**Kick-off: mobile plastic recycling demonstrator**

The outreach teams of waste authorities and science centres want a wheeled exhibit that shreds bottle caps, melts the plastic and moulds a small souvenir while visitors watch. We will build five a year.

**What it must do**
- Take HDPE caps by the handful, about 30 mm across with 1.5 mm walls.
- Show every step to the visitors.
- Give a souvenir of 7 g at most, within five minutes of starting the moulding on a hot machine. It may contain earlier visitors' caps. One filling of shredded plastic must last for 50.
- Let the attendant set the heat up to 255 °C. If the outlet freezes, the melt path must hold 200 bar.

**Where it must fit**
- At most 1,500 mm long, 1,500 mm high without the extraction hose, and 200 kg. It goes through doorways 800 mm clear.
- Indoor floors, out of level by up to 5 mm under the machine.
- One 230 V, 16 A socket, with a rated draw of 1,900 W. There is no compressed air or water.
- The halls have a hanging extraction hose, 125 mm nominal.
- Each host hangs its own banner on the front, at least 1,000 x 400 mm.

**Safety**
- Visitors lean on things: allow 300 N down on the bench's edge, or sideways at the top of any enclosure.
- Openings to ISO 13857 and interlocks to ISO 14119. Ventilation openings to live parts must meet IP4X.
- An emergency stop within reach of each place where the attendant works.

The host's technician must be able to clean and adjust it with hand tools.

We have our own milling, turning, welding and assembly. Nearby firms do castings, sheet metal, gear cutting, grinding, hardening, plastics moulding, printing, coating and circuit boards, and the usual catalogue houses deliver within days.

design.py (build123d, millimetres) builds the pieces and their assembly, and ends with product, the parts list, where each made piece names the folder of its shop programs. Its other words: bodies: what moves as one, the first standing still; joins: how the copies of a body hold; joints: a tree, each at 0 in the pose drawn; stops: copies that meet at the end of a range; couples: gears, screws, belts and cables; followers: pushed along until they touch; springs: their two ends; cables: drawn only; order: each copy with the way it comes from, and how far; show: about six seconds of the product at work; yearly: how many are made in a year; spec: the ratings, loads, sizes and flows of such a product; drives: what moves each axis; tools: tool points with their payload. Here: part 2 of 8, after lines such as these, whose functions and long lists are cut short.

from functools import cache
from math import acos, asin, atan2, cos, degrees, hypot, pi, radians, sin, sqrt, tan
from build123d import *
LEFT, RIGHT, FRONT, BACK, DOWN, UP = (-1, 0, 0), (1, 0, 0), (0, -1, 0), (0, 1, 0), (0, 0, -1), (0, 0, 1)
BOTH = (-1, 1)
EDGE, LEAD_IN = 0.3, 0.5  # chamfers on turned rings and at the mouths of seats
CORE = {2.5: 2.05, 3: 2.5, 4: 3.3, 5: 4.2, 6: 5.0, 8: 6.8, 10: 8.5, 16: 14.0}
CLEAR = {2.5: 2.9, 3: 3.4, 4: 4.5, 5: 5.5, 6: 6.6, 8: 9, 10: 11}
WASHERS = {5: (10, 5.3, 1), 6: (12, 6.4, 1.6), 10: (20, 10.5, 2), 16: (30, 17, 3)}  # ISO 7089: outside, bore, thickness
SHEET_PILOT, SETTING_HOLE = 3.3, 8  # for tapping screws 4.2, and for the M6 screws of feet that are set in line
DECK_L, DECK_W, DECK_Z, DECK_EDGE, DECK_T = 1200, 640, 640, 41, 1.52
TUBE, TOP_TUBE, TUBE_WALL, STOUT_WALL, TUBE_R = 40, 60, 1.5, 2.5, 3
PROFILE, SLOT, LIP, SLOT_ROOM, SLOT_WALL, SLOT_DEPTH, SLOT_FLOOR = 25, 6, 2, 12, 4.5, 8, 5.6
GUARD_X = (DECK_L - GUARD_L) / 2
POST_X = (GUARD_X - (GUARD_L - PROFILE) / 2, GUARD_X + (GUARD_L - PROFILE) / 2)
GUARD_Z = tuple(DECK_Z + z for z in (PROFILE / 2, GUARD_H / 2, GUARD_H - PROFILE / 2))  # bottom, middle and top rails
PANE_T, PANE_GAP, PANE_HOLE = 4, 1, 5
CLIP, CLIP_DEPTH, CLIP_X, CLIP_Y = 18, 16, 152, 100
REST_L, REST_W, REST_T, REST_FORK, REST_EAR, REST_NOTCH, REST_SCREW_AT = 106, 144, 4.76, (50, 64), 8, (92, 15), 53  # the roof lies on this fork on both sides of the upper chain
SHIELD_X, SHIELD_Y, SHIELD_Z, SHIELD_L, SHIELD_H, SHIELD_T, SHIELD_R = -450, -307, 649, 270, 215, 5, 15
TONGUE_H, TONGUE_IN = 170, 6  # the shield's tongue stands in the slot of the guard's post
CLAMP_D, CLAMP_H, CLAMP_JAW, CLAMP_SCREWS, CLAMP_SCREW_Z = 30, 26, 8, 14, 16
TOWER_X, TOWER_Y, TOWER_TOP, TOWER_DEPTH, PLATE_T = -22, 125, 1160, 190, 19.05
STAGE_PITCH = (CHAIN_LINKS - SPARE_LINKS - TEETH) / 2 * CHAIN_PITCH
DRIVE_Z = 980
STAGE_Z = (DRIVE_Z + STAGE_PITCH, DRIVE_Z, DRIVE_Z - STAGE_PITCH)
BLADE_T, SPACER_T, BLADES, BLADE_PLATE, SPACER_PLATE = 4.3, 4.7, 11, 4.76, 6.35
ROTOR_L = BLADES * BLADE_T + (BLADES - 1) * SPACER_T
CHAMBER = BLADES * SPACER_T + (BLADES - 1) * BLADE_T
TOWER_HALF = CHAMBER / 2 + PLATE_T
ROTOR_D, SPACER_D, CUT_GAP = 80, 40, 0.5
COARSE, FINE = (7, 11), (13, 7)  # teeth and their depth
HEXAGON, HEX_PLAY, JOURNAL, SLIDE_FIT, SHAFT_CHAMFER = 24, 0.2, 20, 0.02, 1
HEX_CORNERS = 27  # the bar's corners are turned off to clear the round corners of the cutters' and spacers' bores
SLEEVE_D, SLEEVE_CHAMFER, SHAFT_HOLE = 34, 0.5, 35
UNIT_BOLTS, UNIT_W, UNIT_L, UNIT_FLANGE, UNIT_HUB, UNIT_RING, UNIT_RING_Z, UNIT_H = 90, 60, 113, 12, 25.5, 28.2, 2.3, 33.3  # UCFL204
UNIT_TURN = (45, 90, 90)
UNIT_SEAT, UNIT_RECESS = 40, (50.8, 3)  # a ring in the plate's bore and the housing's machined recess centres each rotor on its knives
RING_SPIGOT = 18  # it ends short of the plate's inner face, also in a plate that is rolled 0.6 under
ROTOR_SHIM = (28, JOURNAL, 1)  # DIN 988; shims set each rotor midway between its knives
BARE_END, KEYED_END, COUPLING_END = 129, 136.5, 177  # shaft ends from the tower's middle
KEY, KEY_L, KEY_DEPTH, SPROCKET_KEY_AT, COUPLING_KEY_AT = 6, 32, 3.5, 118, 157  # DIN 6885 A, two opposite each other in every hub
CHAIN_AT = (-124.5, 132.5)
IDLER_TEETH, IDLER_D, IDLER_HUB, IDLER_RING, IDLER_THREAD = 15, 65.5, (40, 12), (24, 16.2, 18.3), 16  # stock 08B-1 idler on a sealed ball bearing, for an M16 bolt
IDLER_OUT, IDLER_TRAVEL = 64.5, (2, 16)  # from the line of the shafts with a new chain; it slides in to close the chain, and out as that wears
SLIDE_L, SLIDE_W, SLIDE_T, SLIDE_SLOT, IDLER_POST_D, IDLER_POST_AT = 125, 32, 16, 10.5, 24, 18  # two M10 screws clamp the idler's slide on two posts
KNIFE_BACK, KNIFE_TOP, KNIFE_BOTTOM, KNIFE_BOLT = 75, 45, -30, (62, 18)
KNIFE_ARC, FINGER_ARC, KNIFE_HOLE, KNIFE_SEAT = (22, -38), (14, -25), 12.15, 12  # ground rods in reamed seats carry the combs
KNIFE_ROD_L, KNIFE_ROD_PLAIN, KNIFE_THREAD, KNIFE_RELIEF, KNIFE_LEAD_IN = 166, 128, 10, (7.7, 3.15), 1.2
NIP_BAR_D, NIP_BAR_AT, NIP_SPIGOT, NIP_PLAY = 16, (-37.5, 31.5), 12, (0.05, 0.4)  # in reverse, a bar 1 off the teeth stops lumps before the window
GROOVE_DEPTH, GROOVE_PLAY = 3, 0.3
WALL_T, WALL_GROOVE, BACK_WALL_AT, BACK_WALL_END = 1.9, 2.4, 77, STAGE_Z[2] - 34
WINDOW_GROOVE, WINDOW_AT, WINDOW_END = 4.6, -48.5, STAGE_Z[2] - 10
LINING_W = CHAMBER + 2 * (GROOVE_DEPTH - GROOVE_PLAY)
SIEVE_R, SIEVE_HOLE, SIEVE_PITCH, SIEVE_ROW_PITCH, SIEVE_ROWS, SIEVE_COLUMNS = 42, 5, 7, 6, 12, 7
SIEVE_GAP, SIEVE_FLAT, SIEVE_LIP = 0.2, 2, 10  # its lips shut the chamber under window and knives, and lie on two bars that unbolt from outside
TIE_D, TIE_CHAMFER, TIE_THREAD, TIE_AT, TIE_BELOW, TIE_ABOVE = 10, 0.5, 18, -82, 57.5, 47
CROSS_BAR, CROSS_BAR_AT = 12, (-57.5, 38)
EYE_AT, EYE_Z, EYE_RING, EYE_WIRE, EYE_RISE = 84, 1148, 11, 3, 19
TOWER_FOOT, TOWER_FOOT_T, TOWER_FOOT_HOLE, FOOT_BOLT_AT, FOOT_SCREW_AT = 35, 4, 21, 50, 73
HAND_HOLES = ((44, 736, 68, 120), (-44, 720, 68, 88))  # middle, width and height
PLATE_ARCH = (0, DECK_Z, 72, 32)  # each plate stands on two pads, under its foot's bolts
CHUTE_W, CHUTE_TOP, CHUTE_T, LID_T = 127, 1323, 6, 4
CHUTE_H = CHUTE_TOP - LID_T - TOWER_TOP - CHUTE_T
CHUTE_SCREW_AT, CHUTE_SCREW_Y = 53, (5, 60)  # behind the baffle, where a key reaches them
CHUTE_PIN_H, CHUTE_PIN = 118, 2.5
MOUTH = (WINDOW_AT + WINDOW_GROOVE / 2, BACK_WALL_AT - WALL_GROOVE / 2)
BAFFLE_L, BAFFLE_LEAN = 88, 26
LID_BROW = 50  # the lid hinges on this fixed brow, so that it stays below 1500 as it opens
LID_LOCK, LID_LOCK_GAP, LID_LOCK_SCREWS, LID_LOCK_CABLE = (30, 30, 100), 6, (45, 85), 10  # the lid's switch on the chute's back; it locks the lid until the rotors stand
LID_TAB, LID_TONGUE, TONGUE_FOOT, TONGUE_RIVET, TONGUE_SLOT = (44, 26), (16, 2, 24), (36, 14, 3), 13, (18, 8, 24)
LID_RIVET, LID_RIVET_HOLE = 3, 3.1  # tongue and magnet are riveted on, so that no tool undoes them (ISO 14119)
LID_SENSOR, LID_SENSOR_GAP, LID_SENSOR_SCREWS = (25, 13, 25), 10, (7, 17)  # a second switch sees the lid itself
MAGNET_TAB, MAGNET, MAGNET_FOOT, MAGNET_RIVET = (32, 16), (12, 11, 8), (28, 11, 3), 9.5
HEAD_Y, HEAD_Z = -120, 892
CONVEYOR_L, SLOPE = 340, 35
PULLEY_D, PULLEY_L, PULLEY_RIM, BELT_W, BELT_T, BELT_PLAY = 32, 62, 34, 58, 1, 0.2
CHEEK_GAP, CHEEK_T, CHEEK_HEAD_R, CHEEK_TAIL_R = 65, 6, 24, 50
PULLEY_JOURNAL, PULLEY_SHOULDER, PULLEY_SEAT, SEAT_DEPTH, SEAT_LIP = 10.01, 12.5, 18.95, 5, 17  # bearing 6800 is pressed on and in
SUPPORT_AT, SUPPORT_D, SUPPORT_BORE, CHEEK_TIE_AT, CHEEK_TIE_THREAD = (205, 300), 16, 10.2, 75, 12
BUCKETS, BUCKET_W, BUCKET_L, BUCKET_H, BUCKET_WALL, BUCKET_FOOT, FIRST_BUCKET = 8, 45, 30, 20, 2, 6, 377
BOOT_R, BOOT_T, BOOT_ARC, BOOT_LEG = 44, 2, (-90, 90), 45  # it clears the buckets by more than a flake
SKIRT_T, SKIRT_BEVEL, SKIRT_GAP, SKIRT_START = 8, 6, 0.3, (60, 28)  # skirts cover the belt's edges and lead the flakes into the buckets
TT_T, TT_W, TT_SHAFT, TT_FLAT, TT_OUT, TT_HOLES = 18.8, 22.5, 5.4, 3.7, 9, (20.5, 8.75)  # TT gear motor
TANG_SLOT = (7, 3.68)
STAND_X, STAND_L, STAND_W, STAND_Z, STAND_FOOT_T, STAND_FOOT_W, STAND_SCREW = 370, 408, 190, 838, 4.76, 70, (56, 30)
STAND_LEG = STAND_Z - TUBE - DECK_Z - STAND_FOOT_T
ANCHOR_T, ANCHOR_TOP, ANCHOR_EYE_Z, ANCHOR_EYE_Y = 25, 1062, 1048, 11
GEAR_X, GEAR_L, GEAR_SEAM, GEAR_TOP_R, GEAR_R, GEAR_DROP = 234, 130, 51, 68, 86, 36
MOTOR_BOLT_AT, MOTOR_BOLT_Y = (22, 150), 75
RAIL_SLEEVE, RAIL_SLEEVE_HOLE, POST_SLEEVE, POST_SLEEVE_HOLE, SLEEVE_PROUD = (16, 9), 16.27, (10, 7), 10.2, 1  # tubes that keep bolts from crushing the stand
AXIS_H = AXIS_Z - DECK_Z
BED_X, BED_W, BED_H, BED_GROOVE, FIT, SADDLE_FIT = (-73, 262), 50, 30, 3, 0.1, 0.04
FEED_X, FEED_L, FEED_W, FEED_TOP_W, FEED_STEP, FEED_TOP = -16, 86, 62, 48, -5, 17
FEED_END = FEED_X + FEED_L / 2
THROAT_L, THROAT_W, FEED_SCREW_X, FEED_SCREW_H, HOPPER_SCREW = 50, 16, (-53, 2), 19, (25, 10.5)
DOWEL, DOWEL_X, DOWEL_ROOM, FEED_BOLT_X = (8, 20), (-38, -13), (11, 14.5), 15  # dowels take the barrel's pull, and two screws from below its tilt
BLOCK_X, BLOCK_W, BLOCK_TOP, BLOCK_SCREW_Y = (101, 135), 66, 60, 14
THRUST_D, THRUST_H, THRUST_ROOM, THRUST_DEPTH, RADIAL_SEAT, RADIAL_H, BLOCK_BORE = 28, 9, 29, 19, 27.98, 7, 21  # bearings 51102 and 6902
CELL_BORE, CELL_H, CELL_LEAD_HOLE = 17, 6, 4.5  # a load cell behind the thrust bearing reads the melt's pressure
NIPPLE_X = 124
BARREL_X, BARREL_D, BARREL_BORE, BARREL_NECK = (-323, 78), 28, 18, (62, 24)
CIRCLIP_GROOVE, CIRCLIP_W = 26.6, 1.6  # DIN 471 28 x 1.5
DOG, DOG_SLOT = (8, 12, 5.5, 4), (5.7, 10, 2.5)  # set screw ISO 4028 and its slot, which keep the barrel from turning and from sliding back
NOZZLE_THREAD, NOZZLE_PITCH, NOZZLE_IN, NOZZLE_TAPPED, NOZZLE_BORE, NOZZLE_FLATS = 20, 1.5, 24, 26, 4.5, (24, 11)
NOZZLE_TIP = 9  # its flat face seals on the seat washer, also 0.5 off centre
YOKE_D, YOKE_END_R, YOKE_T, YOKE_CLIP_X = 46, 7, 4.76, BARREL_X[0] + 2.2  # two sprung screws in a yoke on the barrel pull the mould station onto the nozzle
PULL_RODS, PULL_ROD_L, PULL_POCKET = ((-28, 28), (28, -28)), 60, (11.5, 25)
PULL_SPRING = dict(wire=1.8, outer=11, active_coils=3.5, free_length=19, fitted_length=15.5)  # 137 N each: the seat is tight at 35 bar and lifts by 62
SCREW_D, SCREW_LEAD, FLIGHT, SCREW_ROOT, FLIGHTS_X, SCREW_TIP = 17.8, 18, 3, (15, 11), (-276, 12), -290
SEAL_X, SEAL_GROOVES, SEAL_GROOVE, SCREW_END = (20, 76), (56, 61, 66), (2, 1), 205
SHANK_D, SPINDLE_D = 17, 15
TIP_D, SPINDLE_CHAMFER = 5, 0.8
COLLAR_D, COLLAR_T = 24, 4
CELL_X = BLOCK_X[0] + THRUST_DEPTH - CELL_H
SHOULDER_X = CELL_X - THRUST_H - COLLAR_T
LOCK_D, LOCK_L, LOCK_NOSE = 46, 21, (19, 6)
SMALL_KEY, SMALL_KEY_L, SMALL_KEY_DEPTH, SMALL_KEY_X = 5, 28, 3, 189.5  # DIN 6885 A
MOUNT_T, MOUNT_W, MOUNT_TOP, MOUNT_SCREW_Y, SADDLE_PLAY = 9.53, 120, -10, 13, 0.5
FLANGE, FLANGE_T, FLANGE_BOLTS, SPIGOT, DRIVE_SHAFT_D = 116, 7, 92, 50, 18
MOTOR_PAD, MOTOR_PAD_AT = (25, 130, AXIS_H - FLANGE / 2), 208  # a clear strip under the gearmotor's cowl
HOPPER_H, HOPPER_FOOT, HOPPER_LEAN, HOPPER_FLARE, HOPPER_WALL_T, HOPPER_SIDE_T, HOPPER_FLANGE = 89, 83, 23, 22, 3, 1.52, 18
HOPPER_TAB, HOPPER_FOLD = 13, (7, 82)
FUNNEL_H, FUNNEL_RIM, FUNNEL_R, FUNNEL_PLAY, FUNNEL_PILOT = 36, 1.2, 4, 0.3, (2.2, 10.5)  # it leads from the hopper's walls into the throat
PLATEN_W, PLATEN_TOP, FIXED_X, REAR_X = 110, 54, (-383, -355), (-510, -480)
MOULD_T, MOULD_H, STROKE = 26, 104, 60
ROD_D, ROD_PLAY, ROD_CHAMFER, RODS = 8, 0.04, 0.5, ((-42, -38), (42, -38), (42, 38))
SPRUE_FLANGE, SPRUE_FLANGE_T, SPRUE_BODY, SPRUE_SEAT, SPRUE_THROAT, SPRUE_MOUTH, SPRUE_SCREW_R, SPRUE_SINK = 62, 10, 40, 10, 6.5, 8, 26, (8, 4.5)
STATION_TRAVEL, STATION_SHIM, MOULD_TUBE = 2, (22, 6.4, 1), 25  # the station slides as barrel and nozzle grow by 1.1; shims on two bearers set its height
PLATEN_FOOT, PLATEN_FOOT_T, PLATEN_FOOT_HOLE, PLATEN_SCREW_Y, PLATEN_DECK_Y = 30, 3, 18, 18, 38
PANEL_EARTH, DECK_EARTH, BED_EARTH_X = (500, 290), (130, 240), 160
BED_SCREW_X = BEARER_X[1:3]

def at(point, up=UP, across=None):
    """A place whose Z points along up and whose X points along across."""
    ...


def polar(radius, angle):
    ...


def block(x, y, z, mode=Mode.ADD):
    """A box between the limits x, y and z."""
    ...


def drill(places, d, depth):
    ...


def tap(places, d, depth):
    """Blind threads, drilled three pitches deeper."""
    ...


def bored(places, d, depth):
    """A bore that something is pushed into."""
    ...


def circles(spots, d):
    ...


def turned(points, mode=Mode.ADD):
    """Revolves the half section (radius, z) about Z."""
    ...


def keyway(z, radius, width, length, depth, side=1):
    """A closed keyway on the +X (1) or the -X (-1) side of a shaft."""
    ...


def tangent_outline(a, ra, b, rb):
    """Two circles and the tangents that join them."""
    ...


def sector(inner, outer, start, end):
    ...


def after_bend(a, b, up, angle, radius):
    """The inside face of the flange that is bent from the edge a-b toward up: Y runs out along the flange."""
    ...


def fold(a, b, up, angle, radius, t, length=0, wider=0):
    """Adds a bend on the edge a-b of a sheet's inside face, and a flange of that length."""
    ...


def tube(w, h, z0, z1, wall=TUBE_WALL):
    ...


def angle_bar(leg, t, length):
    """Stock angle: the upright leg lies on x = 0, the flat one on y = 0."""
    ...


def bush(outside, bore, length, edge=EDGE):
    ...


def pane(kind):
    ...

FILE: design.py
def make_roof_pane():
    with BuildPart() as sheet:
        add(pane("roof"))
        with BuildSketch():
            with Locations((TOWER_X - GUARD_X, TOWER_Y)):
                RectangleRounded(CHUTE_W + 4, TOWER_DEPTH + 4, 3.5)
                with Locations((0, (TOWER_DEPTH + LID_LOCK[1]) / 2)):
                    Circle(LID_LOCK_CABLE / 2)  # for the lid switch's cable
        extrude(amount=PANE_T, mode=Mode.SUBTRACT)
    return sheet.part


def make_shield():
    with BuildPart() as shield:
        with BuildSketch() as outline:
            RectangleRounded(SHIELD_L, SHIELD_H, SHIELD_R, align=(Align.CENTER, Align.MIN))
            with Locations((0, SHIELD_H / 2)):
                Rectangle(POST_X[0] - PROFILE / 2 + TONGUE_IN - SHIELD_X, TONGUE_H, align=(Align.MIN, Align.CENTER))
            fillet([corner for corner in outline.vertices() if abs(corner.Y - SHIELD_H / 2) < TONGUE_H / 2 + 1], 4)
            circles([(s * CLAMP_SCREWS / 2, DECK_Z + CLAMP_SCREW_Z - SHIELD_Z) for s in BOTH], CLEAR[4])
        extrude(amount=SHIELD_T)
    return shield.part


# ======================================================================== Shredder
def conveyor_point(u, v=0):
    """A point of the conveyor in the tower's X and Y."""
    c, s = polar(1, SLOPE)
    return HEAD_Y - TOWER_Y + u * c + v * s, HEAD_Z - u * s + v * c


TIES = [(TIE_AT, z - TIE_BELOW) for z in STAGE_Z[:2]] + [(TIE_AT, z + TIE_ABOVE) for z in STAGE_Z[1:]] + [conveyor_point(u) for u in SUPPORT_AT]
CROSS_BARS = [(CROSS_BAR_AT[0], z + CROSS_BAR_AT[1]) for z in STAGE_Z]
KNIFE_BOLTS = [(KNIFE_BOLT[0], z + s * KNIFE_BOLT[1]) for z in STAGE_Z for s in BOTH]
NIP_BARS = [(NIP_BAR_AT[0], z + NIP_BAR_AT[1]) for z in STAGE_Z]
ROOF_Z = GUARD_Z[2] + CLIP_DEPTH / 2
REST_BOLTS = (CROSS_BARS[0], (REST_SCREW_AT, CROSS_BARS[0][1]))  # the roof's rest shares the top cross bar's bolt
UNIT_SCREWS = [(s * polar(UNIT_BOLTS / 2, a)[0], z + s * polar(UNIT_BOLTS / 2, a)[1]) for z, a in zip(STAGE_Z, UNIT_TURN) for s in BOTH]
IDLER_Z = [DRIVE_Z + s * STAGE_PITCH / 2 for s in BOTH]  # on the left and on the right plate
EYES = [(s * EYE_AT, EYE_Z) for s in BOTH]
FOOT_BOLTS = [(s * FOOT_BOLT_AT, DECK_Z + TOWER_FOOT_HOLE) for s in BOTH]
SIEVE_OUT, SIEVE_W = SIEVE_R + WALL_T, CHAMBER - 2 * SIEVE_GAP
SIEVE_LEVELS = (WINDOW_END - STAGE_Z[2] - SIEVE_GAP, KNIFE_BOTTOM - SIEVE_GAP)  # of its front and its rear lip
SIEVE_DROPS = [degrees(asin((2 * WALL_T - level) / hypot(SIEVE_OUT + WALL_T, SIEVE_FLAT)) + atan2(SIEVE_FLAT, SIEVE_OUT + WALL_T)) for level in SIEVE_LEVELS]  # where the rolled part ends
SIEVE_ARC = (180 + SIEVE_DROPS[0], 360 - SIEVE_DROPS[1])
SIEVE_BARS = [(s * sqrt((SIEVE_OUT + TIE_D / 2) ** 2 - y ** 2), STAGE_Z[2] + y) for s, level in zip(BOTH, SIEVE_LEVELS) for y in [level - WALL_T - TIE_D / 2]]


def lining_grooves():
    """Window and back wall stand in these."""
    with BuildSketch() as grooves:
        for x, end, width, t in ((WINDOW_AT, WINDOW_END, WINDOW_GROOVE, PANE_T), (BACK_WALL_AT, BACK_WALL_END, WALL_GROOVE, WALL_T)):
            low, high = end + width - t, TOWER_TOP + width
            with Locations((x, (low + high) / 2)):
                SlotCenterToCenter(high - low, width, rotation=90)
    return grooves.sketch


def side_plate(idler_z):
    with BuildPart() as plate:  # the inner face lies on z = 0
        with BuildSketch():
            with Locations((0, DECK_Z)):
                Rectangle(TOWER_DEPTH, TOWER_TOP - DECK_Z, align=(Align.CENTER, Align.MIN))
            for x, y, width, height in (*HAND_HOLES, PLATE_ARCH):
                with Locations((x, y)):
                    RectangleRounded(width, height, 12, mode=Mode.SUBTRACT)  # to clear the conveyor's boot and the deck under it
            circles([(0, z) for z in STAGE_Z], UNIT_SEAT)
            circles(TIES + CROSS_BARS + SIEVE_BARS, CLEAR[6])
            circles(KNIFE_BOLTS + NIP_BARS, KNIFE_SEAT)
            posts = [(s * IDLER_POST_AT, idler_z) for s in BOTH]
            for spots, thread in ((UNIT_SCREWS + posts, 10), (FOOT_BOLTS, 8), (EYES, 6)):
                circles(spots, thread)
        extrude(amount=-PLATE_T)
        extrude(lining_grooves(), -GROOVE_DEPTH, dir=UP, mode=Mode.SUBTRACT)
        tap([at((y, TOWER_TOP, CHAMBER / 2 - CHUTE_SCREW_AT), BACK) for y in CHUTE_SCREW_Y], 4, 12)
    return plate.part


def make_left_plate():
    return side_plate(IDLER_Z[0])


def make_right_plate():
    with BuildPart() as plate:
        add(mirror(side_plate(IDLER_Z[1]), Plane.XY, mode=Mode.PRIVATE))
        drill([(*REST_BOLTS[1], PLATE_T)], 6, PLATE_T)  # M6
    return plate.part


def make_centring_ring():
    with BuildPart() as ring:  # z = 0 is the plate's outer face
        bore, seat, rim, high = SHAFT_HOLE / 2, (UNIT_SEAT - SLIDE_FIT) / 2, (UNIT_RECESS[0] - SLIDE_FIT) / 2, UNIT_RECESS[1] - FIT
        turned([(bore, -RING_SPIGOT), (seat - EDGE, -RING_SPIGOT), (seat, EDGE - RING_SPIGOT), (seat, 0), (rim, 0), (rim, high - EDGE), (rim - EDGE, high), (bore, high)])
    return ring.part


SLIDE_DROP = IDLER_RING[2] / 2 + WASHERS[IDLER_THREAD][2]  # from the middle of the chain to the slide's outer face
IDLER_POST_L = [abs(chain) - SLIDE_DROP - SLIDE_T - TOWER_HALF for chain in CHAIN_AT]


def make_idler_slide():
    with BuildPart() as bar:  # x = 0 lies midway between the posts with a new chain, z = 0 is the outer face
        end, (inward, outward) = IDLER_OUT + SLIDE_W / 2, IDLER_TRAVEL
        block((end - SLIDE_L, end), (-SLIDE_W / 2, SLIDE_W / 2), (-SLIDE_T, 0))
        with BuildSketch():
            with Locations(((inward - outward) / 2, 0)):
                SlotCenterToCenter(2 * IDLER_POST_AT + inward + outward, SLIDE_SLOT)
        extrude(amount=-SLIDE_T, mode=Mode.SUBTRACT)
        drill([(IDLER_OUT, 0, 0)], IDLER_THREAD, SLIDE_T)  # M16
    return bar.part


def make_left_idler_post():
    return bush(IDLER_POST_D, SLIDE_SLOT, IDLER_POST_L[0])


def make_right_idler_post():
    return bush(IDLER_POST_D, SLIDE_SLOT, IDLER_POST_L[1])


def make_tower_foot():
    with BuildPart() as foot:
        angle_bar(TOWER_FOOT, TOWER_FOOT_T, TOWER_DEPTH)
        drill([at((TOWER_FOOT_HOLE, TOWER_FOOT_T, s * FOOT_SCREW_AT), BACK) for s in BOTH], CLEAR[6], TOWER_FOOT_T)
        drill([at((TOWER_FOOT_T, TOWER_FOOT_HOLE, s * FOOT_BOLT_AT), RIGHT) for s in BOTH], CLEAR[8], TOWER_FOOT_T)
    return foot.part


def tie_bar(length, thread, depth):
    with BuildPart() as bar:
        Cylinder(TIE_D / 2, length)
        chamfer(bar.edges().filter_by(GeomType.CIRCLE), TIE_CHAMFER)
        tap([at((0, 0, s * length / 2), (0, 0, s)) for s in BOTH], thread, depth)
    return bar.part


def make_tie_bar():
    return tie_bar(CHAMBER, 6, TIE_THREAD)


def make_cross_bar():
    with BuildPart() as bar:
        Box(CROSS_BAR, CROSS_BAR, CHAMBER)
        tap([at((0, 0, s * CHAMBER / 2), (0, 0, s)) for s in BOTH], 6, TIE_THREAD)
    return bar.part


def make_nip_bar():
    with BuildPart() as bar:  # its spigots lie in reamed holes of the plates
        r, spigot, shoulder = NIP_BAR_D / 2, (KNIFE_SEAT - NIP_PLAY[0]) / 2, (CHAMBER - NIP_PLAY[1]) / 2
        end = shoulder + NIP_SPIGOT
        half = [(r, shoulder), (spigot, shoulder), (spigot, end - LEAD_IN), (spigot - LEAD_IN, end), (0, end)]
        turned([*((x, -z) for x, z in reversed(half)), *half])
    return bar.part


KNIFE_THREAD_AT = KNIFE_ROD_PLAIN / 2 + KNIFE_RELIEF[1]


def make_knife_rod():
    with BuildPart() as rod:  # plain through all knives and into both plates
        r, thread, relief, shoulder, end = (KNIFE_SEAT - SLIDE_FIT) / 2, KNIFE_THREAD / 2, KNIFE_RELIEF[0] / 2, KNIFE_ROD_PLAIN / 2, KNIFE_ROD_L / 2
        half = [(r, shoulder - LEAD_IN), (r - LEAD_IN, shoulder), (relief, shoulder), (relief, KNIFE_THREAD_AT), (thread, KNIFE_THREAD_AT),
                (thread, end - KNIFE_LEAD_IN), (thread - KNIFE_LEAD_IN, end), (0, end)]
        turned([*((x, -z) for x, z in reversed(half)), *half])
    return rod.part


def make_roof_rest():
    with BuildPart() as rest:  # x = 0 is the right plate's outer face, z = 0 the roof's underside
        t, half, drop = REST_T, REST_W / 2, ROOF_Z - REST_BOLTS[0][1] + REST_EAR
        block((2 * t, REST_L), (-half, half), (-t, 0))
        block((REST_FORK[0], REST_L), (-REST_FORK[1] / 2, REST_FORK[1] / 2), (-t, 0), Mode.SUBTRACT)  # the chain runs here
        fillet(rest.edges().filter_by(Axis.Z).filter_by_position(Axis.X, REST_FORK[0], REST_L), 6)
        fold((2 * t, -half, -t), (2 * t, half, -t), DOWN, 90, t, t, drop - 2 * t)
        block((0, REST_NOTCH[1]), (-REST_NOTCH[0] / 2, REST_NOTCH[0] / 2), (-drop, 0), Mode.SUBTRACT)  # its two ears straddle the flange unit
        drill([at((t, y, z - ROOF_Z), RIGHT) for y, z in REST_BOLTS], CLEAR[6], t)
    return rest.part


def hexagon_bore():
    with BuildSketch() as bore:
        RegularPolygon((HEXAGON + HEX_PLAY) / 2, 6, major_radius=False)
        fillet(bore.vertices(), 1)
    return bore.sketch


def cutter(teeth, depth):
    """Hooked teeth that cut clockwise; the back of each falls away behind its edge."""
    tip, step = ROTOR_D / 2, 360 / teeth
    with BuildPart() as blade:
        with BuildSketch():
            with BuildLine():
                for k in range(teeth):
                    point = lambda down, share: polar(tip - down * depth, (k + share) * step)
                    ThreePointArc(point(0, 0), point(0.3, 0.36), point(0.9, 0.72))
                    ThreePointArc(point(0.9, 0.72), point(0.75, 0.98), point(0, 1))
            make_face()
            add(hexagon_bore(), mode=Mode.SUBTRACT)
        extrude(amount=BLADE_T / 2, both=True)
    return blade.part


def make_coarse_cutter():
    return cutter(*COARSE)


def make_fine_cutter():
    return cutter(*FINE)


def make_cutter_spacer():
    with BuildPart() as spacer:
        with BuildSketch():
            Circle(SPACER_D / 2)
            add(hexagon_bore(), mode=Mode.SUBTRACT)
        extrude(amount=SPACER_T / 2, both=True)
    return spacer.part


def knife(radius, arc, t):
    """A fixed knife whose hollow edge follows the rotor at that radius; its top slopes toward the cut."""
    upper, lower = (polar(ROTOR_D / 2 + CUT_GAP, a) for a in KNIFE_ARC)
    edge = [polar(radius, a) for a in (arc[0], 0, arc[1])]
    with BuildPart() as blade:
        with BuildSketch():
            with BuildLine():
                ThreePointArc(*edge)
                shoulder = [upper] if edge[0] != upper else []
                Polyline(edge[2], (lower[0], KNIFE_BOTTOM), (KNIFE_BACK, KNIFE_BOTTOM), (KNIFE_BACK, KNIFE_TOP), *shoulder, edge[0])
            make_face()
            circles([(KNIFE_BOLT[0], s * KNIFE_BOLT[1]) for s in BOTH], KNIFE_HOLE)
        extrude(amount=t / 2, both=True)
    return blade.part


def make_short_knife():
    return knife(ROTOR_D / 2 + CUT_GAP, KNIFE_ARC, SPACER_T)


def make_long_knife():
    return knife(SPACER_D / 2 + CUT_GAP, FINGER_ARC, BLADE_T)


HEX_L = ROTOR_L - 0.3


def rotor_shaft(ends, keys):
    with BuildPart() as shaft:
        r, edge = (JOURNAL - SLIDE_FIT) / 2, SHAFT_CHAMFER
        turned([(0, ends[0]), (r - edge, ends[0]), (r, ends[0] + edge), (r, ends[1] - edge), (r - edge, ends[1]), (0, ends[1])])
        with BuildSketch():
            RegularPolygon(HEXAGON / 2, 6, major_radius=False)
            Circle(HEX_CORNERS / 2, mode=Mode.INTERSECT)
        extrude(amount=HEX_L / 2, both=True)
        for z in keys:
            for side in BOTH:
                keyway(z, JOURNAL / 2, KEY, KEY_L, KEY_DEPTH, side)
    return shaft.part


def make_cutter_shaft():
    return rotor_shaft((-BARE_END, KEYED_END), [SPROCKET_KEY_AT])


def make_drive_shaft():
    return rotor_shaft((-KEYED_END, COUPLING_END), [-SPROCKET_KEY_AT, SPROCKET_KEY_AT, COUPLING_KEY_AT])


SLEEVE_L = TOWER_HALF + UNIT_RING_Z - ROTOR_SHIM[2] - ROTOR_L / 2


def make_rotor_sleeve():
    return bush(SLEEVE_D, JOURNAL, SLEEVE_L, SLEEVE_CHAMFER)


def lining(end, t):
    with BuildPart() as sheet:
        with BuildSketch():
            Rectangle(LINING_W, TOWER_TOP - end, align=(Align.CENTER, Align.MIN))
        extrude(amount=t)
    return sheet.part


def make_window():
    return lining(WINDOW_END, PANE_T)


def make_back_wall():
    return lining(BACK_WALL_END, WALL_T)

def sieve_holes():
    """Each hole's angle and its place along the axis; the field is as wide as the buckets below."""
    step = degrees(SIEVE_ROW_PITCH / (SIEVE_R + WALL_T / 2))
    first = (sum(SIEVE_ARC) - step * (SIEVE_ROWS - 1)) / 2
    return [(first + row * step, (k - (n - 1) / 2) * SIEVE_PITCH) for row in range(SIEVE_ROWS) for n in [SIEVE_COLUMNS - row % 2] for k in range(n)]


def make_sieve():
    with BuildPart() as sieve:
        width = (-SIEVE_W / 2, SIEVE_W / 2)
        extrude(sector(SIEVE_R, SIEVE_OUT, *SIEVE_ARC), SIEVE_W / 2, both=True)
        for s, angle, drop in zip(BOTH, SIEVE_ARC, SIEVE_DROPS):
            end = Rot(0, 0, angle)
            with Locations(end):
                block((SIEVE_R, SIEVE_OUT), (0, s * SIEVE_FLAT), width)
            fold(*((end * Pos(SIEVE_OUT, s * SIEVE_FLAT, s * z)).position for z in width), (*polar(1, angle), 0), 90 - drop, WALL_T, WALL_T, SIEVE_LIP)
        drill([at((*polar(SIEVE_OUT + 1, a), z), (*polar(1, a), 0), UP) for a, z in sieve_holes()], SIEVE_HOLE, WALL_T + 2)
    return sieve.part


# ======================================================================== Chute
def make_chute_base():
    with BuildPart() as base:
        with BuildSketch():
            Rectangle(CHUTE_W, TOWER_DEPTH)
            with Locations((0, sum(MOUTH) / 2)):
                RectangleRounded(CHAMBER, MOUTH[1] - MOUTH[0], 3, mode=Mode.SUBTRACT)
            circles([(s * CHUTE_SCREW_AT, y) for s in BOTH for y in CHUTE_SCREW_Y], CLEAR[4])
        extrude(amount=CHUTE_T)
    return base.part


def flat(w, h, t):
    with BuildPart() as sheet:
        with BuildSketch():
            Rectangle(w, h, align=(Align.CENTER, Align.MIN))
        extrude(amount=t)
    return sheet.part


def make_chute_side():
    with BuildPart() as side:
        add(flat(TOWER_DEPTH, CHUTE_H, CHUTE_T))
        drill([(s * (TOWER_DEPTH - CHUTE_T) / 2, CHUTE_PIN_H, CHUTE_T) for s in BOTH], CLEAR[CHUTE_PIN], CHUTE_T)
    return side.part


def make_chute_end():
    with BuildPart() as end:
        add(flat(CHUTE_W - 2 * CHUTE_T, CHUTE_H, CHUTE_T))
        tap([at((s * (CHUTE_W / 2 - CHUTE_T), CHUTE_PIN_H, CHUTE_T / 2), (s, 0, 0)) for s in BOTH], CHUTE_PIN, 8)
    return end.part


MAGNET_AT = ((CHUTE_W - MAGNET_TAB[0]) / 2, TOWER_DEPTH + LID_SENSOR[1] / 2)


def make_chute_back():
    with BuildPart() as back:
        add(make_chute_end())
        drill([(0, CHUTE_H - LID_LOCK_GAP - down, CHUTE_T) for down in LID_LOCK_SCREWS], CLEAR[4], CHUTE_T)  # for the lid's switch
        drill([(-MAGNET_AT[0], CHUTE_H - LID_SENSOR_GAP - down, CHUTE_T) for down in LID_SENSOR_SCREWS], CLEAR[3], CHUTE_T)
    return back.part


def make_baffle():
    return flat(CHUTE_W - 2 * CHUTE_T, BAFFLE_L, LID_T)


def make_chute_brow():
    return flat(CHUTE_W, LID_BROW - EDGE, LID_T)


TONGUE_AT = TOWER_DEPTH + LID_LOCK[1] / 2
LID_RIVETS = [(s * TONGUE_RIVET, TONGUE_AT) for s in BOTH] + [(MAGNET_AT[0] + s * MAGNET_RIVET, MAGNET_AT[1]) for s in BOTH]


def make_lid():
    with BuildPart() as lid:
        with BuildSketch() as outline:
            Rectangle(CHUTE_W, TOWER_DEPTH, align=(Align.CENTER, Align.MIN))
            Rectangle(LID_TAB[0], TOWER_DEPTH + LID_TAB[1], align=(Align.CENTER, Align.MIN))  # the tab carries the lock's tongue
            with Locations((MAGNET_AT[0], TOWER_DEPTH)):
                Rectangle(*MAGNET_TAB, align=(Align.CENTER, Align.MIN))
            fillet([corner for corner in outline.vertices() if abs(corner.X) < MAGNET_AT[0] or corner.Y > MAGNET_AT[1]], 4)
            Rectangle(CHUTE_W + 2, 2 * LID_BROW, mode=Mode.SUBTRACT)  # the brow covers this
            circles(LID_RIVETS, LID_RIVET_HOLE)
        extrude(amount=LID_T)
    return lid.part


# ======================================================================== Conveyor
def make_cheek():
    with BuildPart() as cheek:
        with BuildSketch():
            add(tangent_outline((0, 0), CHEEK_HEAD_R, (CONVEYOR_L, 0), CHEEK_TAIL_R))
            circles([(0, 0), (CONVEYOR_L, 0)], SEAT_LIP)
            circles([(u, 0) for u in SUPPORT_AT], SUPPORT_BORE)
            circles([(TT_HOLES[0], s * TT_HOLES[1]) for s in BOTH], CLEAR[3])
            circles([(CHEEK_TIE_AT, 0)], CLEAR[4])
        extrude(amount=CHEEK_T)
        bored([(u, 0, CHEEK_T) for u in (0, CONVEYOR_L)], PULLEY_SEAT, SEAT_DEPTH)
    return cheek.part


PULLEY_END = CHEEK_GAP / 2 + SEAT_DEPTH
TRACK = (BELT_W + BELT_PLAY) / 2  # low rims keep the belt on its track
PULLEY_HALF = [(PULLEY_D / 2, TRACK), (PULLEY_RIM / 2, TRACK), (PULLEY_RIM / 2, PULLEY_L / 2), (PULLEY_SHOULDER / 2, PULLEY_L / 2), (PULLEY_SHOULDER / 2, CHEEK_GAP / 2),
               (PULLEY_JOURNAL / 2, CHEEK_GAP / 2), (PULLEY_JOURNAL / 2, PULLEY_END - EDGE), (PULLEY_JOURNAL / 2 - EDGE, PULLEY_END)]


def make_pulley():
    with BuildPart() as pulley:
        turned([(0, -PULLEY_END), *((r, -z) for r, z in reversed(PULLEY_HALF)), *PULLEY_HALF, (0, PULLEY_END)])
        with BuildSketch(Plane.XY.offset(PULLEY_END)):
            SlotOverall(*TANG_SLOT)  # takes the gear motor's flatted shaft
        extrude(amount=-TT_OUT, mode=Mode.SUBTRACT)
    return pulley.part


OUTER_SPACER_L = (CHAMBER - CHEEK_GAP) / 2 - CHEEK_T


def make_inner_spacer():
    return bush(SUPPORT_D, SUPPORT_BORE, CHEEK_GAP)


def make_outer_spacer():
    return bush(SUPPORT_D, SUPPORT_BORE, OUTER_SPACER_L)  # faced to suit the cheeks' thickness, so that the conveyor slides between the plates


def make_cheek_tie():
    return tie_bar(CHEEK_GAP, 4, CHEEK_TIE_THREAD)  # it holds the cheeks on the head pulley's bearings


def make_bucket():
    with BuildPart() as bucket:  # its foot stands on z = 0, and it travels toward +X
        heel = -BUCKET_FOOT / 2
        with BuildSketch(Plane.XZ):
            Polygon((heel, 0), (-heel, 0), (heel + BUCKET_L, 1), (heel + BUCKET_L, 5), (heel + BUCKET_WALL, BUCKET_H), (heel, BUCKET_H), align=None)
        extrude(amount=BUCKET_W / 2, both=True)
        inside = (BUCKET_WALL - BUCKET_W / 2, BUCKET_W / 2 - BUCKET_WALL)
        block((heel + BUCKET_WALL, BUCKET_L), inside, (BUCKET_WALL, BUCKET_H), Mode.SUBTRACT)
        block((-heel, BUCKET_L), inside, (0, BUCKET_H), Mode.SUBTRACT)
    return bucket.part


def make_boot():
    with BuildPart() as boot:
        extrude(sector(BOOT_R, BOOT_R + BOOT_T, *BOOT_ARC), CHEEK_GAP / 2, both=True)
        block((-BOOT_LEG, 0), (-BOOT_R - BOOT_T, -BOOT_R), (-CHEEK_GAP / 2, CHEEK_GAP / 2))  # this leg climbs the slope and keeps the flakes in
    return boot.part


SKIRT_EDGE = (Vector(SKIRT_START), Vector(CONVEYOR_L, BOOT_R - SKIRT_GAP))  # its bevelled top
SKIRT_LIP = [Vector(CONVEYOR_L - BOOT_LEG, -r) for r in (PULLEY_RIM / 2 + SKIRT_GAP, BOOT_R - SKIRT_GAP)]  # the end that the returning buckets meet


def make_left_skirt():
    with BuildPart() as skirt:  # the face on the cheek is z = 0
        (start, top), (inner, outer), lip = SKIRT_EDGE, (-end.Y for end in SKIRT_LIP), SKIRT_LIP[0].X
        with BuildSketch():
            with BuildLine():
                Polyline(top, start, (start.X, inner), (CONVEYOR_L, inner))
                ThreePointArc((CONVEYOR_L, inner), (CONVEYOR_L + inner, 0), (CONVEYOR_L, -inner))
                Polyline((CONVEYOR_L, -inner), (lip, -inner), (lip, -outer), (CONVEYOR_L, -outer))
                ThreePointArc((CONVEYOR_L, -outer), (CONVEYOR_L + outer, 0), top)
            make_face()
        extrude(amount=SKIRT_T, dir=UP)
        split(bisect_by=Plane(start + (0, 0, SKIRT_T - SKIRT_BEVEL), z_dir=Vector(UP) + Vector(UP).cross(top - start).normalized()), keep=Keep.BOTTOM)
        with BuildSketch(Plane.XZ):  # a ramp leads the returning buckets in
            Polygon((lip, SKIRT_T - SKIRT_BEVEL), (lip + SKIRT_BEVEL, SKIRT_T), (lip, SKIRT_T), align=None)
        extrude(amount=BOOT_R, dir=FRONT, mode=Mode.SUBTRACT)
    return skirt.part


def make_right_skirt():
    with BuildPart() as skirt:
        add(mirror(make_left_skirt(), Plane.XY, mode=Mode.PRIVATE))
    return skirt.part


# ======================================================================== Motor stand
def make_stand_leg():
    with BuildPart() as leg:
        tube(TUBE, TUBE, 0, STAND_LEG)
        drill([at((TUBE / 2, 0, TUBE), RIGHT)], SHEET_PILOT, TUBE_WALL)  # vent for welding
    return leg.part


def mitred_rail(length, wall, holes=()):
    with BuildPart() as rail:  # the long side is +X
        tube(TUBE, TUBE, -length / 2, length / 2, wall)
        for s in BOTH:
            split(bisect_by=Plane((0, 0, s * (length - TUBE) / 2), z_dir=(-1, 0, s)), keep=Keep.BOTTOM)
        if holes:
            drill([at((0, TUBE / 2, z), BACK) for z in holes], RAIL_SLEEVE_HOLE, TUBE)  # drill 41/64
    return rail.part


def make_stand_rail():
    return mitred_rail(STAND_L, TUBE_WALL, [GEAR_X + x - STAND_X for x in MOTOR_BOLT_AT])


def make_stand_end():
    return mitred_rail(STAND_W, STOUT_WALL)  # its wall bears the anchor post under the stays' pull


def make_stand_foot():
    with BuildPart() as foot:
        with BuildSketch():
            RectangleRounded(STAND_FOOT_W, STAND_W, TUBE_R, align=(Align.MIN, Align.CENTER))
            circles([(STAND_SCREW[0], s * STAND_SCREW[1]) for s in BOTH], SETTING_HOLE)
        extrude(amount=STAND_FOOT_T)
    return foot.part


def make_anchor_post():
    with BuildPart() as post:
        tube(ANCHOR_T, TUBE, 0, ANCHOR_TOP - STAND_Z)
        drill([at((ANCHOR_T / 2, s * ANCHOR_EYE_Y, ANCHOR_EYE_Z - STAND_Z), RIGHT) for s in BOTH], POST_SLEEVE_HOLE, ANCHOR_T)
    return post.part


def make_rail_sleeve():
    return bush(*RAIL_SLEEVE, TUBE + SLEEVE_PROUD, 0)


POST_SLEEVE_L = ANCHOR_T + 2 * SLEEVE_PROUD


def make_post_sleeve():
    return bush(*POST_SLEEVE, POST_SLEEVE_L, 0)


# ======================================================================== Extruder
BED_TOP, BLOCK_MID = BED_H - AXIS_H, sum(BLOCK_X) / 2
MOUNT_SCREWS = [(s * MOUNT_SCREW_Y, BED_H / 2 - AXIS_H) for s in BOTH]
FLANGE_SCREWS = [(s * FLANGE_BOLTS / 2, -FLANGE_BOLTS / 2) for s in BOTH]
BED_SINK, BLOCK_SINK = (11, 6.5), (14, 9)  # counterbores for M6 and M8
BED_EARTH = at((BED_EARTH_X, BED_W / 2, BED_H / 2 - AXIS_H), BACK)
SADDLE = (-(BED_W + SADDLE_FIT) / 2, (BED_W + SADDLE_FIT) / 2)  # both blocks straddle the bed's milled sides, which put barrel and screw in line
BLOCK_BOLTS = [(x, s * BLOCK_SCREW_Y) for x in (BLOCK_MID, FEED_BOLT_X) for s in BOTH]
CELL_LEAD = at((CELL_X + CELL_H / 2, BLOCK_W / 2, 0), BACK)


def make_bed():
    with BuildPart() as bed:
        block(BED_X, (-BED_W / 2, BED_W / 2), (-AXIS_H, BED_TOP))
        block((BLOCK_X[0] - FIT / 2, BLOCK_X[1] + FIT / 2), (-BED_W, BED_W), (BED_TOP - BED_GROOVE, BED_TOP), Mode.SUBTRACT)  # takes the screw's thrust
        for places, thread, sink in (([at((x, 0, BED_TOP)) for x in BED_SCREW_X], 6, BED_SINK), ([at((x, y, -AXIS_H), DOWN) for x, y in BLOCK_BOLTS], 8, BLOCK_SINK)):
            drill(places, CLEAR[thread], BED_H)
            drill(places, *sink)
        bored([(x, 0, BED_TOP) for x in DOWEL_X], DOWEL[0] - SLIDE_FIT, BED_H)
        tap([at((x, s * BED_W / 2, FEED_SCREW_H - AXIS_H), (0, s, 0)) for x in FEED_SCREW_X for s in BOTH], 6, 16)
        tap([at((BED_X[1], y, z), RIGHT) for y, z in MOUNT_SCREWS], 8, 17)
        tap([BED_EARTH], 4, 12)
    return bed.part


def make_feed_block():
    with BuildPart() as feed:
        length = (BED_X[0], FEED_END)
        block(length, (-FEED_W / 2, FEED_W / 2), (-AXIS_H + 1, FEED_STEP))
        block((FEED_END - FEED_L, FEED_END), (-FEED_TOP_W / 2, FEED_TOP_W / 2), (FEED_STEP, FEED_TOP))
        block(length, SADDLE, (-AXIS_H, BED_TOP), Mode.SUBTRACT)
        dowels = [at((x, 0, BED_TOP), DOWN) for x in DOWEL_X]
        drill(dowels, DOWEL[0] + SLIDE_FIT, DOWEL_ROOM[0])
        drill(dowels, DOWEL[0] - 2 * FIT, DOWEL_ROOM[1])
        tap([at((x, y, BED_TOP), DOWN) for x, y in BLOCK_BOLTS[2:]], 8, 12)
        drill([at((FEED_END, 0, 0), RIGHT)], BARREL_D, FEED_END - BED_X[0])
        with BuildSketch():
            with Locations((FEED_X, 0)):
                SlotOverall(THROAT_L, THROAT_W)
        extrude(amount=FEED_TOP, mode=Mode.SUBTRACT)
        drill([at((x, FEED_W / 2, FEED_SCREW_H - AXIS_H), BACK) for x in FEED_SCREW_X], CLEAR[6], FEED_W)
        tap([at((FEED_X + u * HOPPER_SCREW[0], s * FEED_TOP_W / 2, HOPPER_SCREW[1]), (0, s, 0)) for u in BOTH for s in BOTH], 4, 8)
        drill([at((FEED_X, FEED_TOP_W / 2, 0), BACK)], DOG[0], FEED_TOP_W / 2)  # M8
    return feed.part


def make_bearing_block():
    with BuildPart() as housing:
        block(BLOCK_X, (-BLOCK_W / 2, BLOCK_W / 2), (-AXIS_H + 1, BLOCK_TOP))
        block(BLOCK_X, SADDLE, (-AXIS_H, BED_TOP - BED_GROOVE), Mode.SUBTRACT)
        drill([at((BLOCK_X[1], 0, 0), RIGHT)], BLOCK_BORE, BLOCK_X[1] - BLOCK_X[0])
        bored([at((BLOCK_X[0], 0, 0), LEFT)], THRUST_ROOM, THRUST_DEPTH)
        bored([at((BLOCK_X[1], 0, 0), RIGHT)], RADIAL_SEAT, RADIAL_H)
        tap([at((x, y, BED_TOP - BED_GROOVE), DOWN) for x, y in BLOCK_BOLTS[:2]], 8, 14)
        drill([CELL_LEAD], CELL_LEAD_HOLE, BLOCK_W / 2)
        drill([at((NIPPLE_X, -BLOCK_W / 2, 0), FRONT)], 6, 8)  # M6, grease nipple
        drill([at((NIPPLE_X, -BLOCK_W / 2, 0), FRONT)], CORE[6], BLOCK_W / 2)
    return housing.part


COUNTERSINK_8 = 18  # ISO 10642 M8


def make_motor_mount():
    with BuildPart() as mount:
        with BuildSketch():
            with Locations((0, MOUNT_TOP)):
                RectangleRounded(MOUNT_W, AXIS_H + MOUNT_TOP - 1, 4, align=(Align.CENTER, Align.MAX))
            Circle(SPIGOT / 2 + SADDLE_PLAY, mode=Mode.SUBTRACT)  # the gearmotor's spigot has room here to be set in line with the screw
            circles(FLANGE_SCREWS, 8)  # M8
        extrude(amount=MOUNT_T)
        with Locations(*((y, z, MOUNT_T) for y, z in MOUNT_SCREWS)):
            CounterSinkHole(CLEAR[8] / 2, COUNTERSINK_8 / 2, counter_sink_angle=90)
    return mount.part


def make_motor_pad():
    return flat(*MOTOR_PAD)


def throat_outline():
    with BuildSketch(Plane((0, 0, FEED_X), UP, BACK)) as throat:
        SlotOverall(THROAT_L, THROAT_W)
    return throat.sketch


def make_barrel():
    with BuildPart() as barrel:  # a works would nitride the bore; it stays as tempered
        (front, rear), (neck_x, neck_d), r, bore = BARREL_X, BARREL_NECK, (BARREL_D - SLIDE_FIT) / 2, BARREL_BORE / 2
        grooves = [p for x in (YOKE_CLIP_X, FEED_END) for p in ((r, x), (CIRCLIP_GROOVE / 2, x), (CIRCLIP_GROOVE / 2, x + CIRCLIP_W), (r, x + CIRCLIP_W))]
        turned([(NOZZLE_THREAD / 2, front), (r - 0.5, front), (r, front + 0.5), *grooves, (r, neck_x - 2), (neck_d / 2, neck_x), (neck_d / 2, rear - 0.5), (neck_d / 2 - 0.5, rear), (bore, rear),
                (bore, front + NOZZLE_TAPPED), (NOZZLE_THREAD / 2, front + NOZZLE_TAPPED)])
        extrude(throat_outline(), BARREL_D, dir=BACK, mode=Mode.SUBTRACT)
        keyway(FEED_X + (DOG_SLOT[1] - DOG_SLOT[0]) / 2, r, *DOG_SLOT)
    return barrel.part


def screw_root(x):
    """Radius of the screw's root, which grows toward the tip and so squeezes the melt."""
    (tip, feed), (a, b) = FLIGHTS_X, SCREW_ROOT
    return (a + (b - a) * (x - tip) / (feed - tip)) / 2


SPINDLE_R = SPINDLE_D / 2


@cache
def make_screw():
    (first, last), r = FLIGHTS_X, SCREW_D / 2
    with BuildPart() as turn:  # one right-hand turn of the flight
        with BuildSketch(Plane.XZ):
            with Locations((4, 0)):
                Rectangle(r - 4, FLIGHT, align=(Align.MIN, Align.CENTER))
        sweep(path=Helix(SCREW_LEAD, SCREW_LEAD, r, mode=Mode.PRIVATE), is_frenet=True)
    with BuildPart() as screw:  # hard chromed against wear
        (wide, deep), cone, edge = SEAL_GROOVE, screw_root(first) - TIP_D / 2, SPINDLE_CHAMFER
        seal = [p for x in SEAL_GROOVES for p in ((r, x), (r - deep, x), (r - deep, x + wide), (r, x + wide))]
        turned([(0, SCREW_TIP), (TIP_D / 2, SCREW_TIP), (screw_root(first), SCREW_TIP + cone), (screw_root(first), first), (screw_root(last), last), (screw_root(last), SEAL_X[0]),
                (r, SEAL_X[0]), *seal, (r, SEAL_X[1]), (SHANK_D / 2, SEAL_X[1] + r - SHANK_D / 2), (SHANK_D / 2, SHOULDER_X),
                (SPINDLE_R, SHOULDER_X), (SPINDLE_R, SCREW_END - edge), (SPINDLE_R - edge, SCREW_END), (0, SCREW_END)])
        turns = round((last - first) / SCREW_LEAD)
        for k in range(-1, turns + 1):
            flight = Pos(0, 0, first + k * SCREW_LEAD) * turn.part
            if k < 1:
                flight = flight.split(Plane.XY.offset(first), Keep.TOP)
            if k > turns - 2:
                flight = flight.split(Plane.XY.offset(last), Keep.BOTTOM)
            add(flight, clean=False)
        keyway(SMALL_KEY_X, SPINDLE_D / 2, SMALL_KEY, SMALL_KEY_L, SMALL_KEY_DEPTH)
    return screw.part


NOZZLE_END = FIXED_X[1] - SPRUE_SEAT
NOZZLE_RELIEF, NOZZLE_LEAD_IN, NOZZLE_CHANNEL, NOZZLE_LAND = (17.6, 3.15), 1.2, 10, 4


def make_nozzle():
    with BuildPart() as nozzle:
        seat, r, thread, tip = BARREL_X[0], BARREL_D / 2, NOZZLE_THREAD / 2, NOZZLE_TIP / 2
        end, (relief, relief_w) = seat + NOZZLE_IN, NOZZLE_RELIEF
        turned([(0, NOZZLE_END), (tip, NOZZLE_END), (r, NOZZLE_END + r - tip), (r, seat),
                (relief / 2, seat), (relief / 2, seat + relief_w), (thread, seat + relief_w), (thread, end - NOZZLE_LEAD_IN), (thread - NOZZLE_LEAD_IN, end), (0, end)])
        drill([(0, 0, end)], NOZZLE_CHANNEL, end - NOZZLE_END - NOZZLE_LAND)
        drill([(0, 0, end)], NOZZLE_BORE, end - NOZZLE_END)
        for s in BOTH:
            block((-r, r), (s * NOZZLE_FLATS[0] / 2, s * r), (seat - NOZZLE_FLATS[1], seat), Mode.SUBTRACT)  # spanner flats
    return nozzle.part


def make_yoke():
    with BuildPart() as yoke:
        with BuildSketch():
            for end in PULL_RODS:
                add(tangent_outline((0, 0), YOKE_D / 2, end, YOKE_END_R))
            circles([(0, 0)], BARREL_D + 2 * FIT)
            circles(PULL_RODS, 5)  # M5
        extrude(amount=YOKE_T, dir=UP)
    return yoke.part


def coil(spring):
    return bush(spring["outer"], spring["outer"] - 2 * spring["wire"], spring["fitted_length"], 0)


def make_pull_spring():
    return coil(PULL_SPRING)


def make_thrust_collar():
    return bush(COLLAR_D, SPINDLE_D + SLIDE_FIT, COLLAR_T)


LOCK_SCREW_AT = (LOCK_L + LOCK_NOSE[1]) / 2


def make_lock_collar():
    with BuildPart() as collar:
        r, bore, (nose, nose_l) = LOCK_D / 2, (SPINDLE_D + SLIDE_FIT) / 2, LOCK_NOSE
        turned([(bore, 0), (nose / 2, 0), (nose / 2, nose_l), (r - 1, nose_l), (r, nose_l + 1), (r, LOCK_L - 1), (r - 1, LOCK_L), (bore, LOCK_L)])
        drill([at((r, 0, LOCK_SCREW_AT), RIGHT)], 6, r)  # M6
    return collar.part


# The hopper is drawn about the middle of the feed block's top: the front wall and the right side
WALL_EDGE = [(s * HOPPER_FOOT / 2, -FEED_TOP_W / 2 - HOPPER_WALL_T, 0) for s in (1, -1)]
WALL_FACE = after_bend(*WALL_EDGE, FRONT, HOPPER_LEAN, HOPPER_WALL_T)
SIDE_FACE = Plane((HOPPER_FOOT / 2, 0, HOPPER_SIDE_T * sin(radians(HOPPER_FLARE))), FRONT, (-cos(radians(HOPPER_FLARE)), 0, sin(radians(HOPPER_FLARE))))
CORNER_ANGLE = degrees(acos(-SIDE_FACE.z_dir.dot(WALL_FACE.z_dir)))


def side_x(z):
    return SIDE_FACE.origin.X + (z - SIDE_FACE.origin.Z) * tan(radians(HOPPER_FLARE))


def hopper_corner(z, side):
    """Where the side's bend begins, at the front (-1) or the back (1)."""
    n, o = WALL_FACE.z_dir, WALL_FACE.origin
    y = o.Y + (-HOPPER_SIDE_T * (1 - cos(radians(CORNER_ANGLE))) - n.Z * (z - o.Z)) / n.Y
    return Vector(side_x(z), -side * y, z)


def flange_edge(side):
    return [hopper_corner(z, side) for z in HOPPER_FOLD[::side]]


def hopper_bolts():
    """The four bolts of one side, on the outside of its flanges."""
    places = []
    for side in BOTH:
        flange = after_bend(*flange_edge(-side)[::-1], SIDE_FACE.z_dir, CORNER_ANGLE, HOPPER_SIDE_T)
        length = (flange_edge(side)[1] - flange_edge(side)[0]).length
        places += [at(flange.from_local_coords((s * (length / 2 - 9), HOPPER_FLANGE / 2, -HOPPER_SIDE_T)), -flange.z_dir, flange.x_dir) for s in BOTH]
    return places


def make_hopper_side():
    with BuildPart() as side:
        with BuildSketch(SIDE_FACE):
            with BuildLine():
                corners = [hopper_corner(z, s) for z, s in ((SIDE_FACE.origin.Z, -1), (SIDE_FACE.origin.Z, 1), (HOPPER_H, 1), (HOPPER_H, -1))]
                Polyline(*(tuple(SIDE_FACE.to_local_coords(p))[:2] for p in corners), close=True)
            make_face()
        extrude(amount=HOPPER_SIDE_T, dir=-SIDE_FACE.z_dir)
        for s in BOTH:
            fold(*flange_edge(s)[::-1], SIDE_FACE.z_dir, CORNER_ANGLE, HOPPER_SIDE_T, HOPPER_SIDE_T, HOPPER_FLANGE)
        drill(hopper_bolts(), CLEAR[3], HOPPER_SIDE_T)
    return side.part


def make_hopper_wall():
    with BuildPart() as wall:
        half, face = HOPPER_FOOT / 2 - 2, WALL_EDGE[0][1]
        block((-half, half), (face, face + HOPPER_WALL_T), (-HOPPER_TAB, 0))
        fold((half, face, 0), (-half, face, 0), FRONT, HOPPER_LEAN, HOPPER_WALL_T, HOPPER_WALL_T)
        slant = (HOPPER_H - WALL_FACE.origin.Z) / cos(radians(HOPPER_LEAN))
        with BuildSketch(WALL_FACE):
            Polygon((-half, 0), (half, 0), (side_x(HOPPER_H) - 2, slant), (2 - side_x(HOPPER_H), slant), align=None)
        extrude(amount=-HOPPER_WALL_T)
        drill([at((s * HOPPER_SCREW[0], face, HOPPER_SCREW[1] - FEED_TOP), FRONT) for s in BOTH], CLEAR[4], HOPPER_WALL_T)
        drill([place for place in corner_bolts(True) + corner_bolts(False) if place.position.Y < 0], CLEAR[3], HOPPER_SIDE_T + HOPPER_WALL_T)
    return wall.part


def hopper_inside(z):
    """Length and width between the sides and between the walls, at that height."""
    wall = WALL_FACE.offset(-HOPPER_WALL_T).origin
    return 2 * side_x(z), 2 * ((z - wall.Z) * tan(radians(HOPPER_LEAN)) - wall.Y)


def corner_bolts(low):
    """The hopper's four lower bolts, which hold the funnel, or its four upper ones."""
    return [Rot(0, 0, turn) * place for turn in (0, 180) for place in hopper_bolts() if (place.position.Z < FUNNEL_H) == low]


def funnel_mouth(inset, mode):
    top, sections = hopper_inside(FUNNEL_H), []
    for z, (length, width), r in ((0, (THROAT_L, THROAT_W), THROAT_W / 2 - 1), (FUNNEL_H, (top[0] - 2 * (FUNNEL_PLAY + FUNNEL_RIM), top[1] - 2 * FUNNEL_RIM), FUNNEL_R)):
        with BuildSketch(Plane.XY.offset(z)) as section:
            RectangleRounded(length - 2 * inset, width - 2 * inset, r)
        sections.append(section.sketch)
    loft(sections, ruled=True, mode=mode)


def make_hopper_funnel():
    with BuildPart() as funnel:
        for z in (0, FUNNEL_H):
            length, width = hopper_inside(z)
            with BuildSketch(Plane.XY.offset(z)):
                Rectangle(length - 2 * FUNNEL_PLAY, width)
        loft(ruled=True)
        funnel_mouth(0, Mode.SUBTRACT)
        drill(corner_bolts(True), *FUNNEL_PILOT)
    return funnel.part


# ======================================================================== Mould station
LATCH_SEATS = ((-PLATEN_W / 2, 0, LEFT), (PLATEN_W / 2, 0, RIGHT), (0, MOULD_H / 2, BACK))  # front, rear, top
SPRUE_SCREWS = [(s * SPRUE_SCREW_R, 0) for s in BOTH]
PLATEN_BOTTOM = STATION_SHIM[2] - AXIS_H
PLATEN_SCREWS = [(s * PLATEN_SCREW_Y, PLATEN_BOTTOM + PLATEN_FOOT_HOLE) for s in BOTH]

FIXED_T, REAR_T = FIXED_X[1] - FIXED_X[0], REAR_X[1] - REAR_X[0]
ROD_SCREW_DEPTH = PLATEN_W / 2 - RODS[1][0]


def latch_seats(z):
    return [at((x, y, z), way, UP) for x, y, way in LATCH_SEATS]


def set_screws(spots, z):
    """Set screws come at the rods and the sensor from the nearer side."""
    return [at((PLATEN_W / 2 * (1 if x > 0 else -1), y, z), RIGHT if x > 0 else LEFT) for x, y in spots]
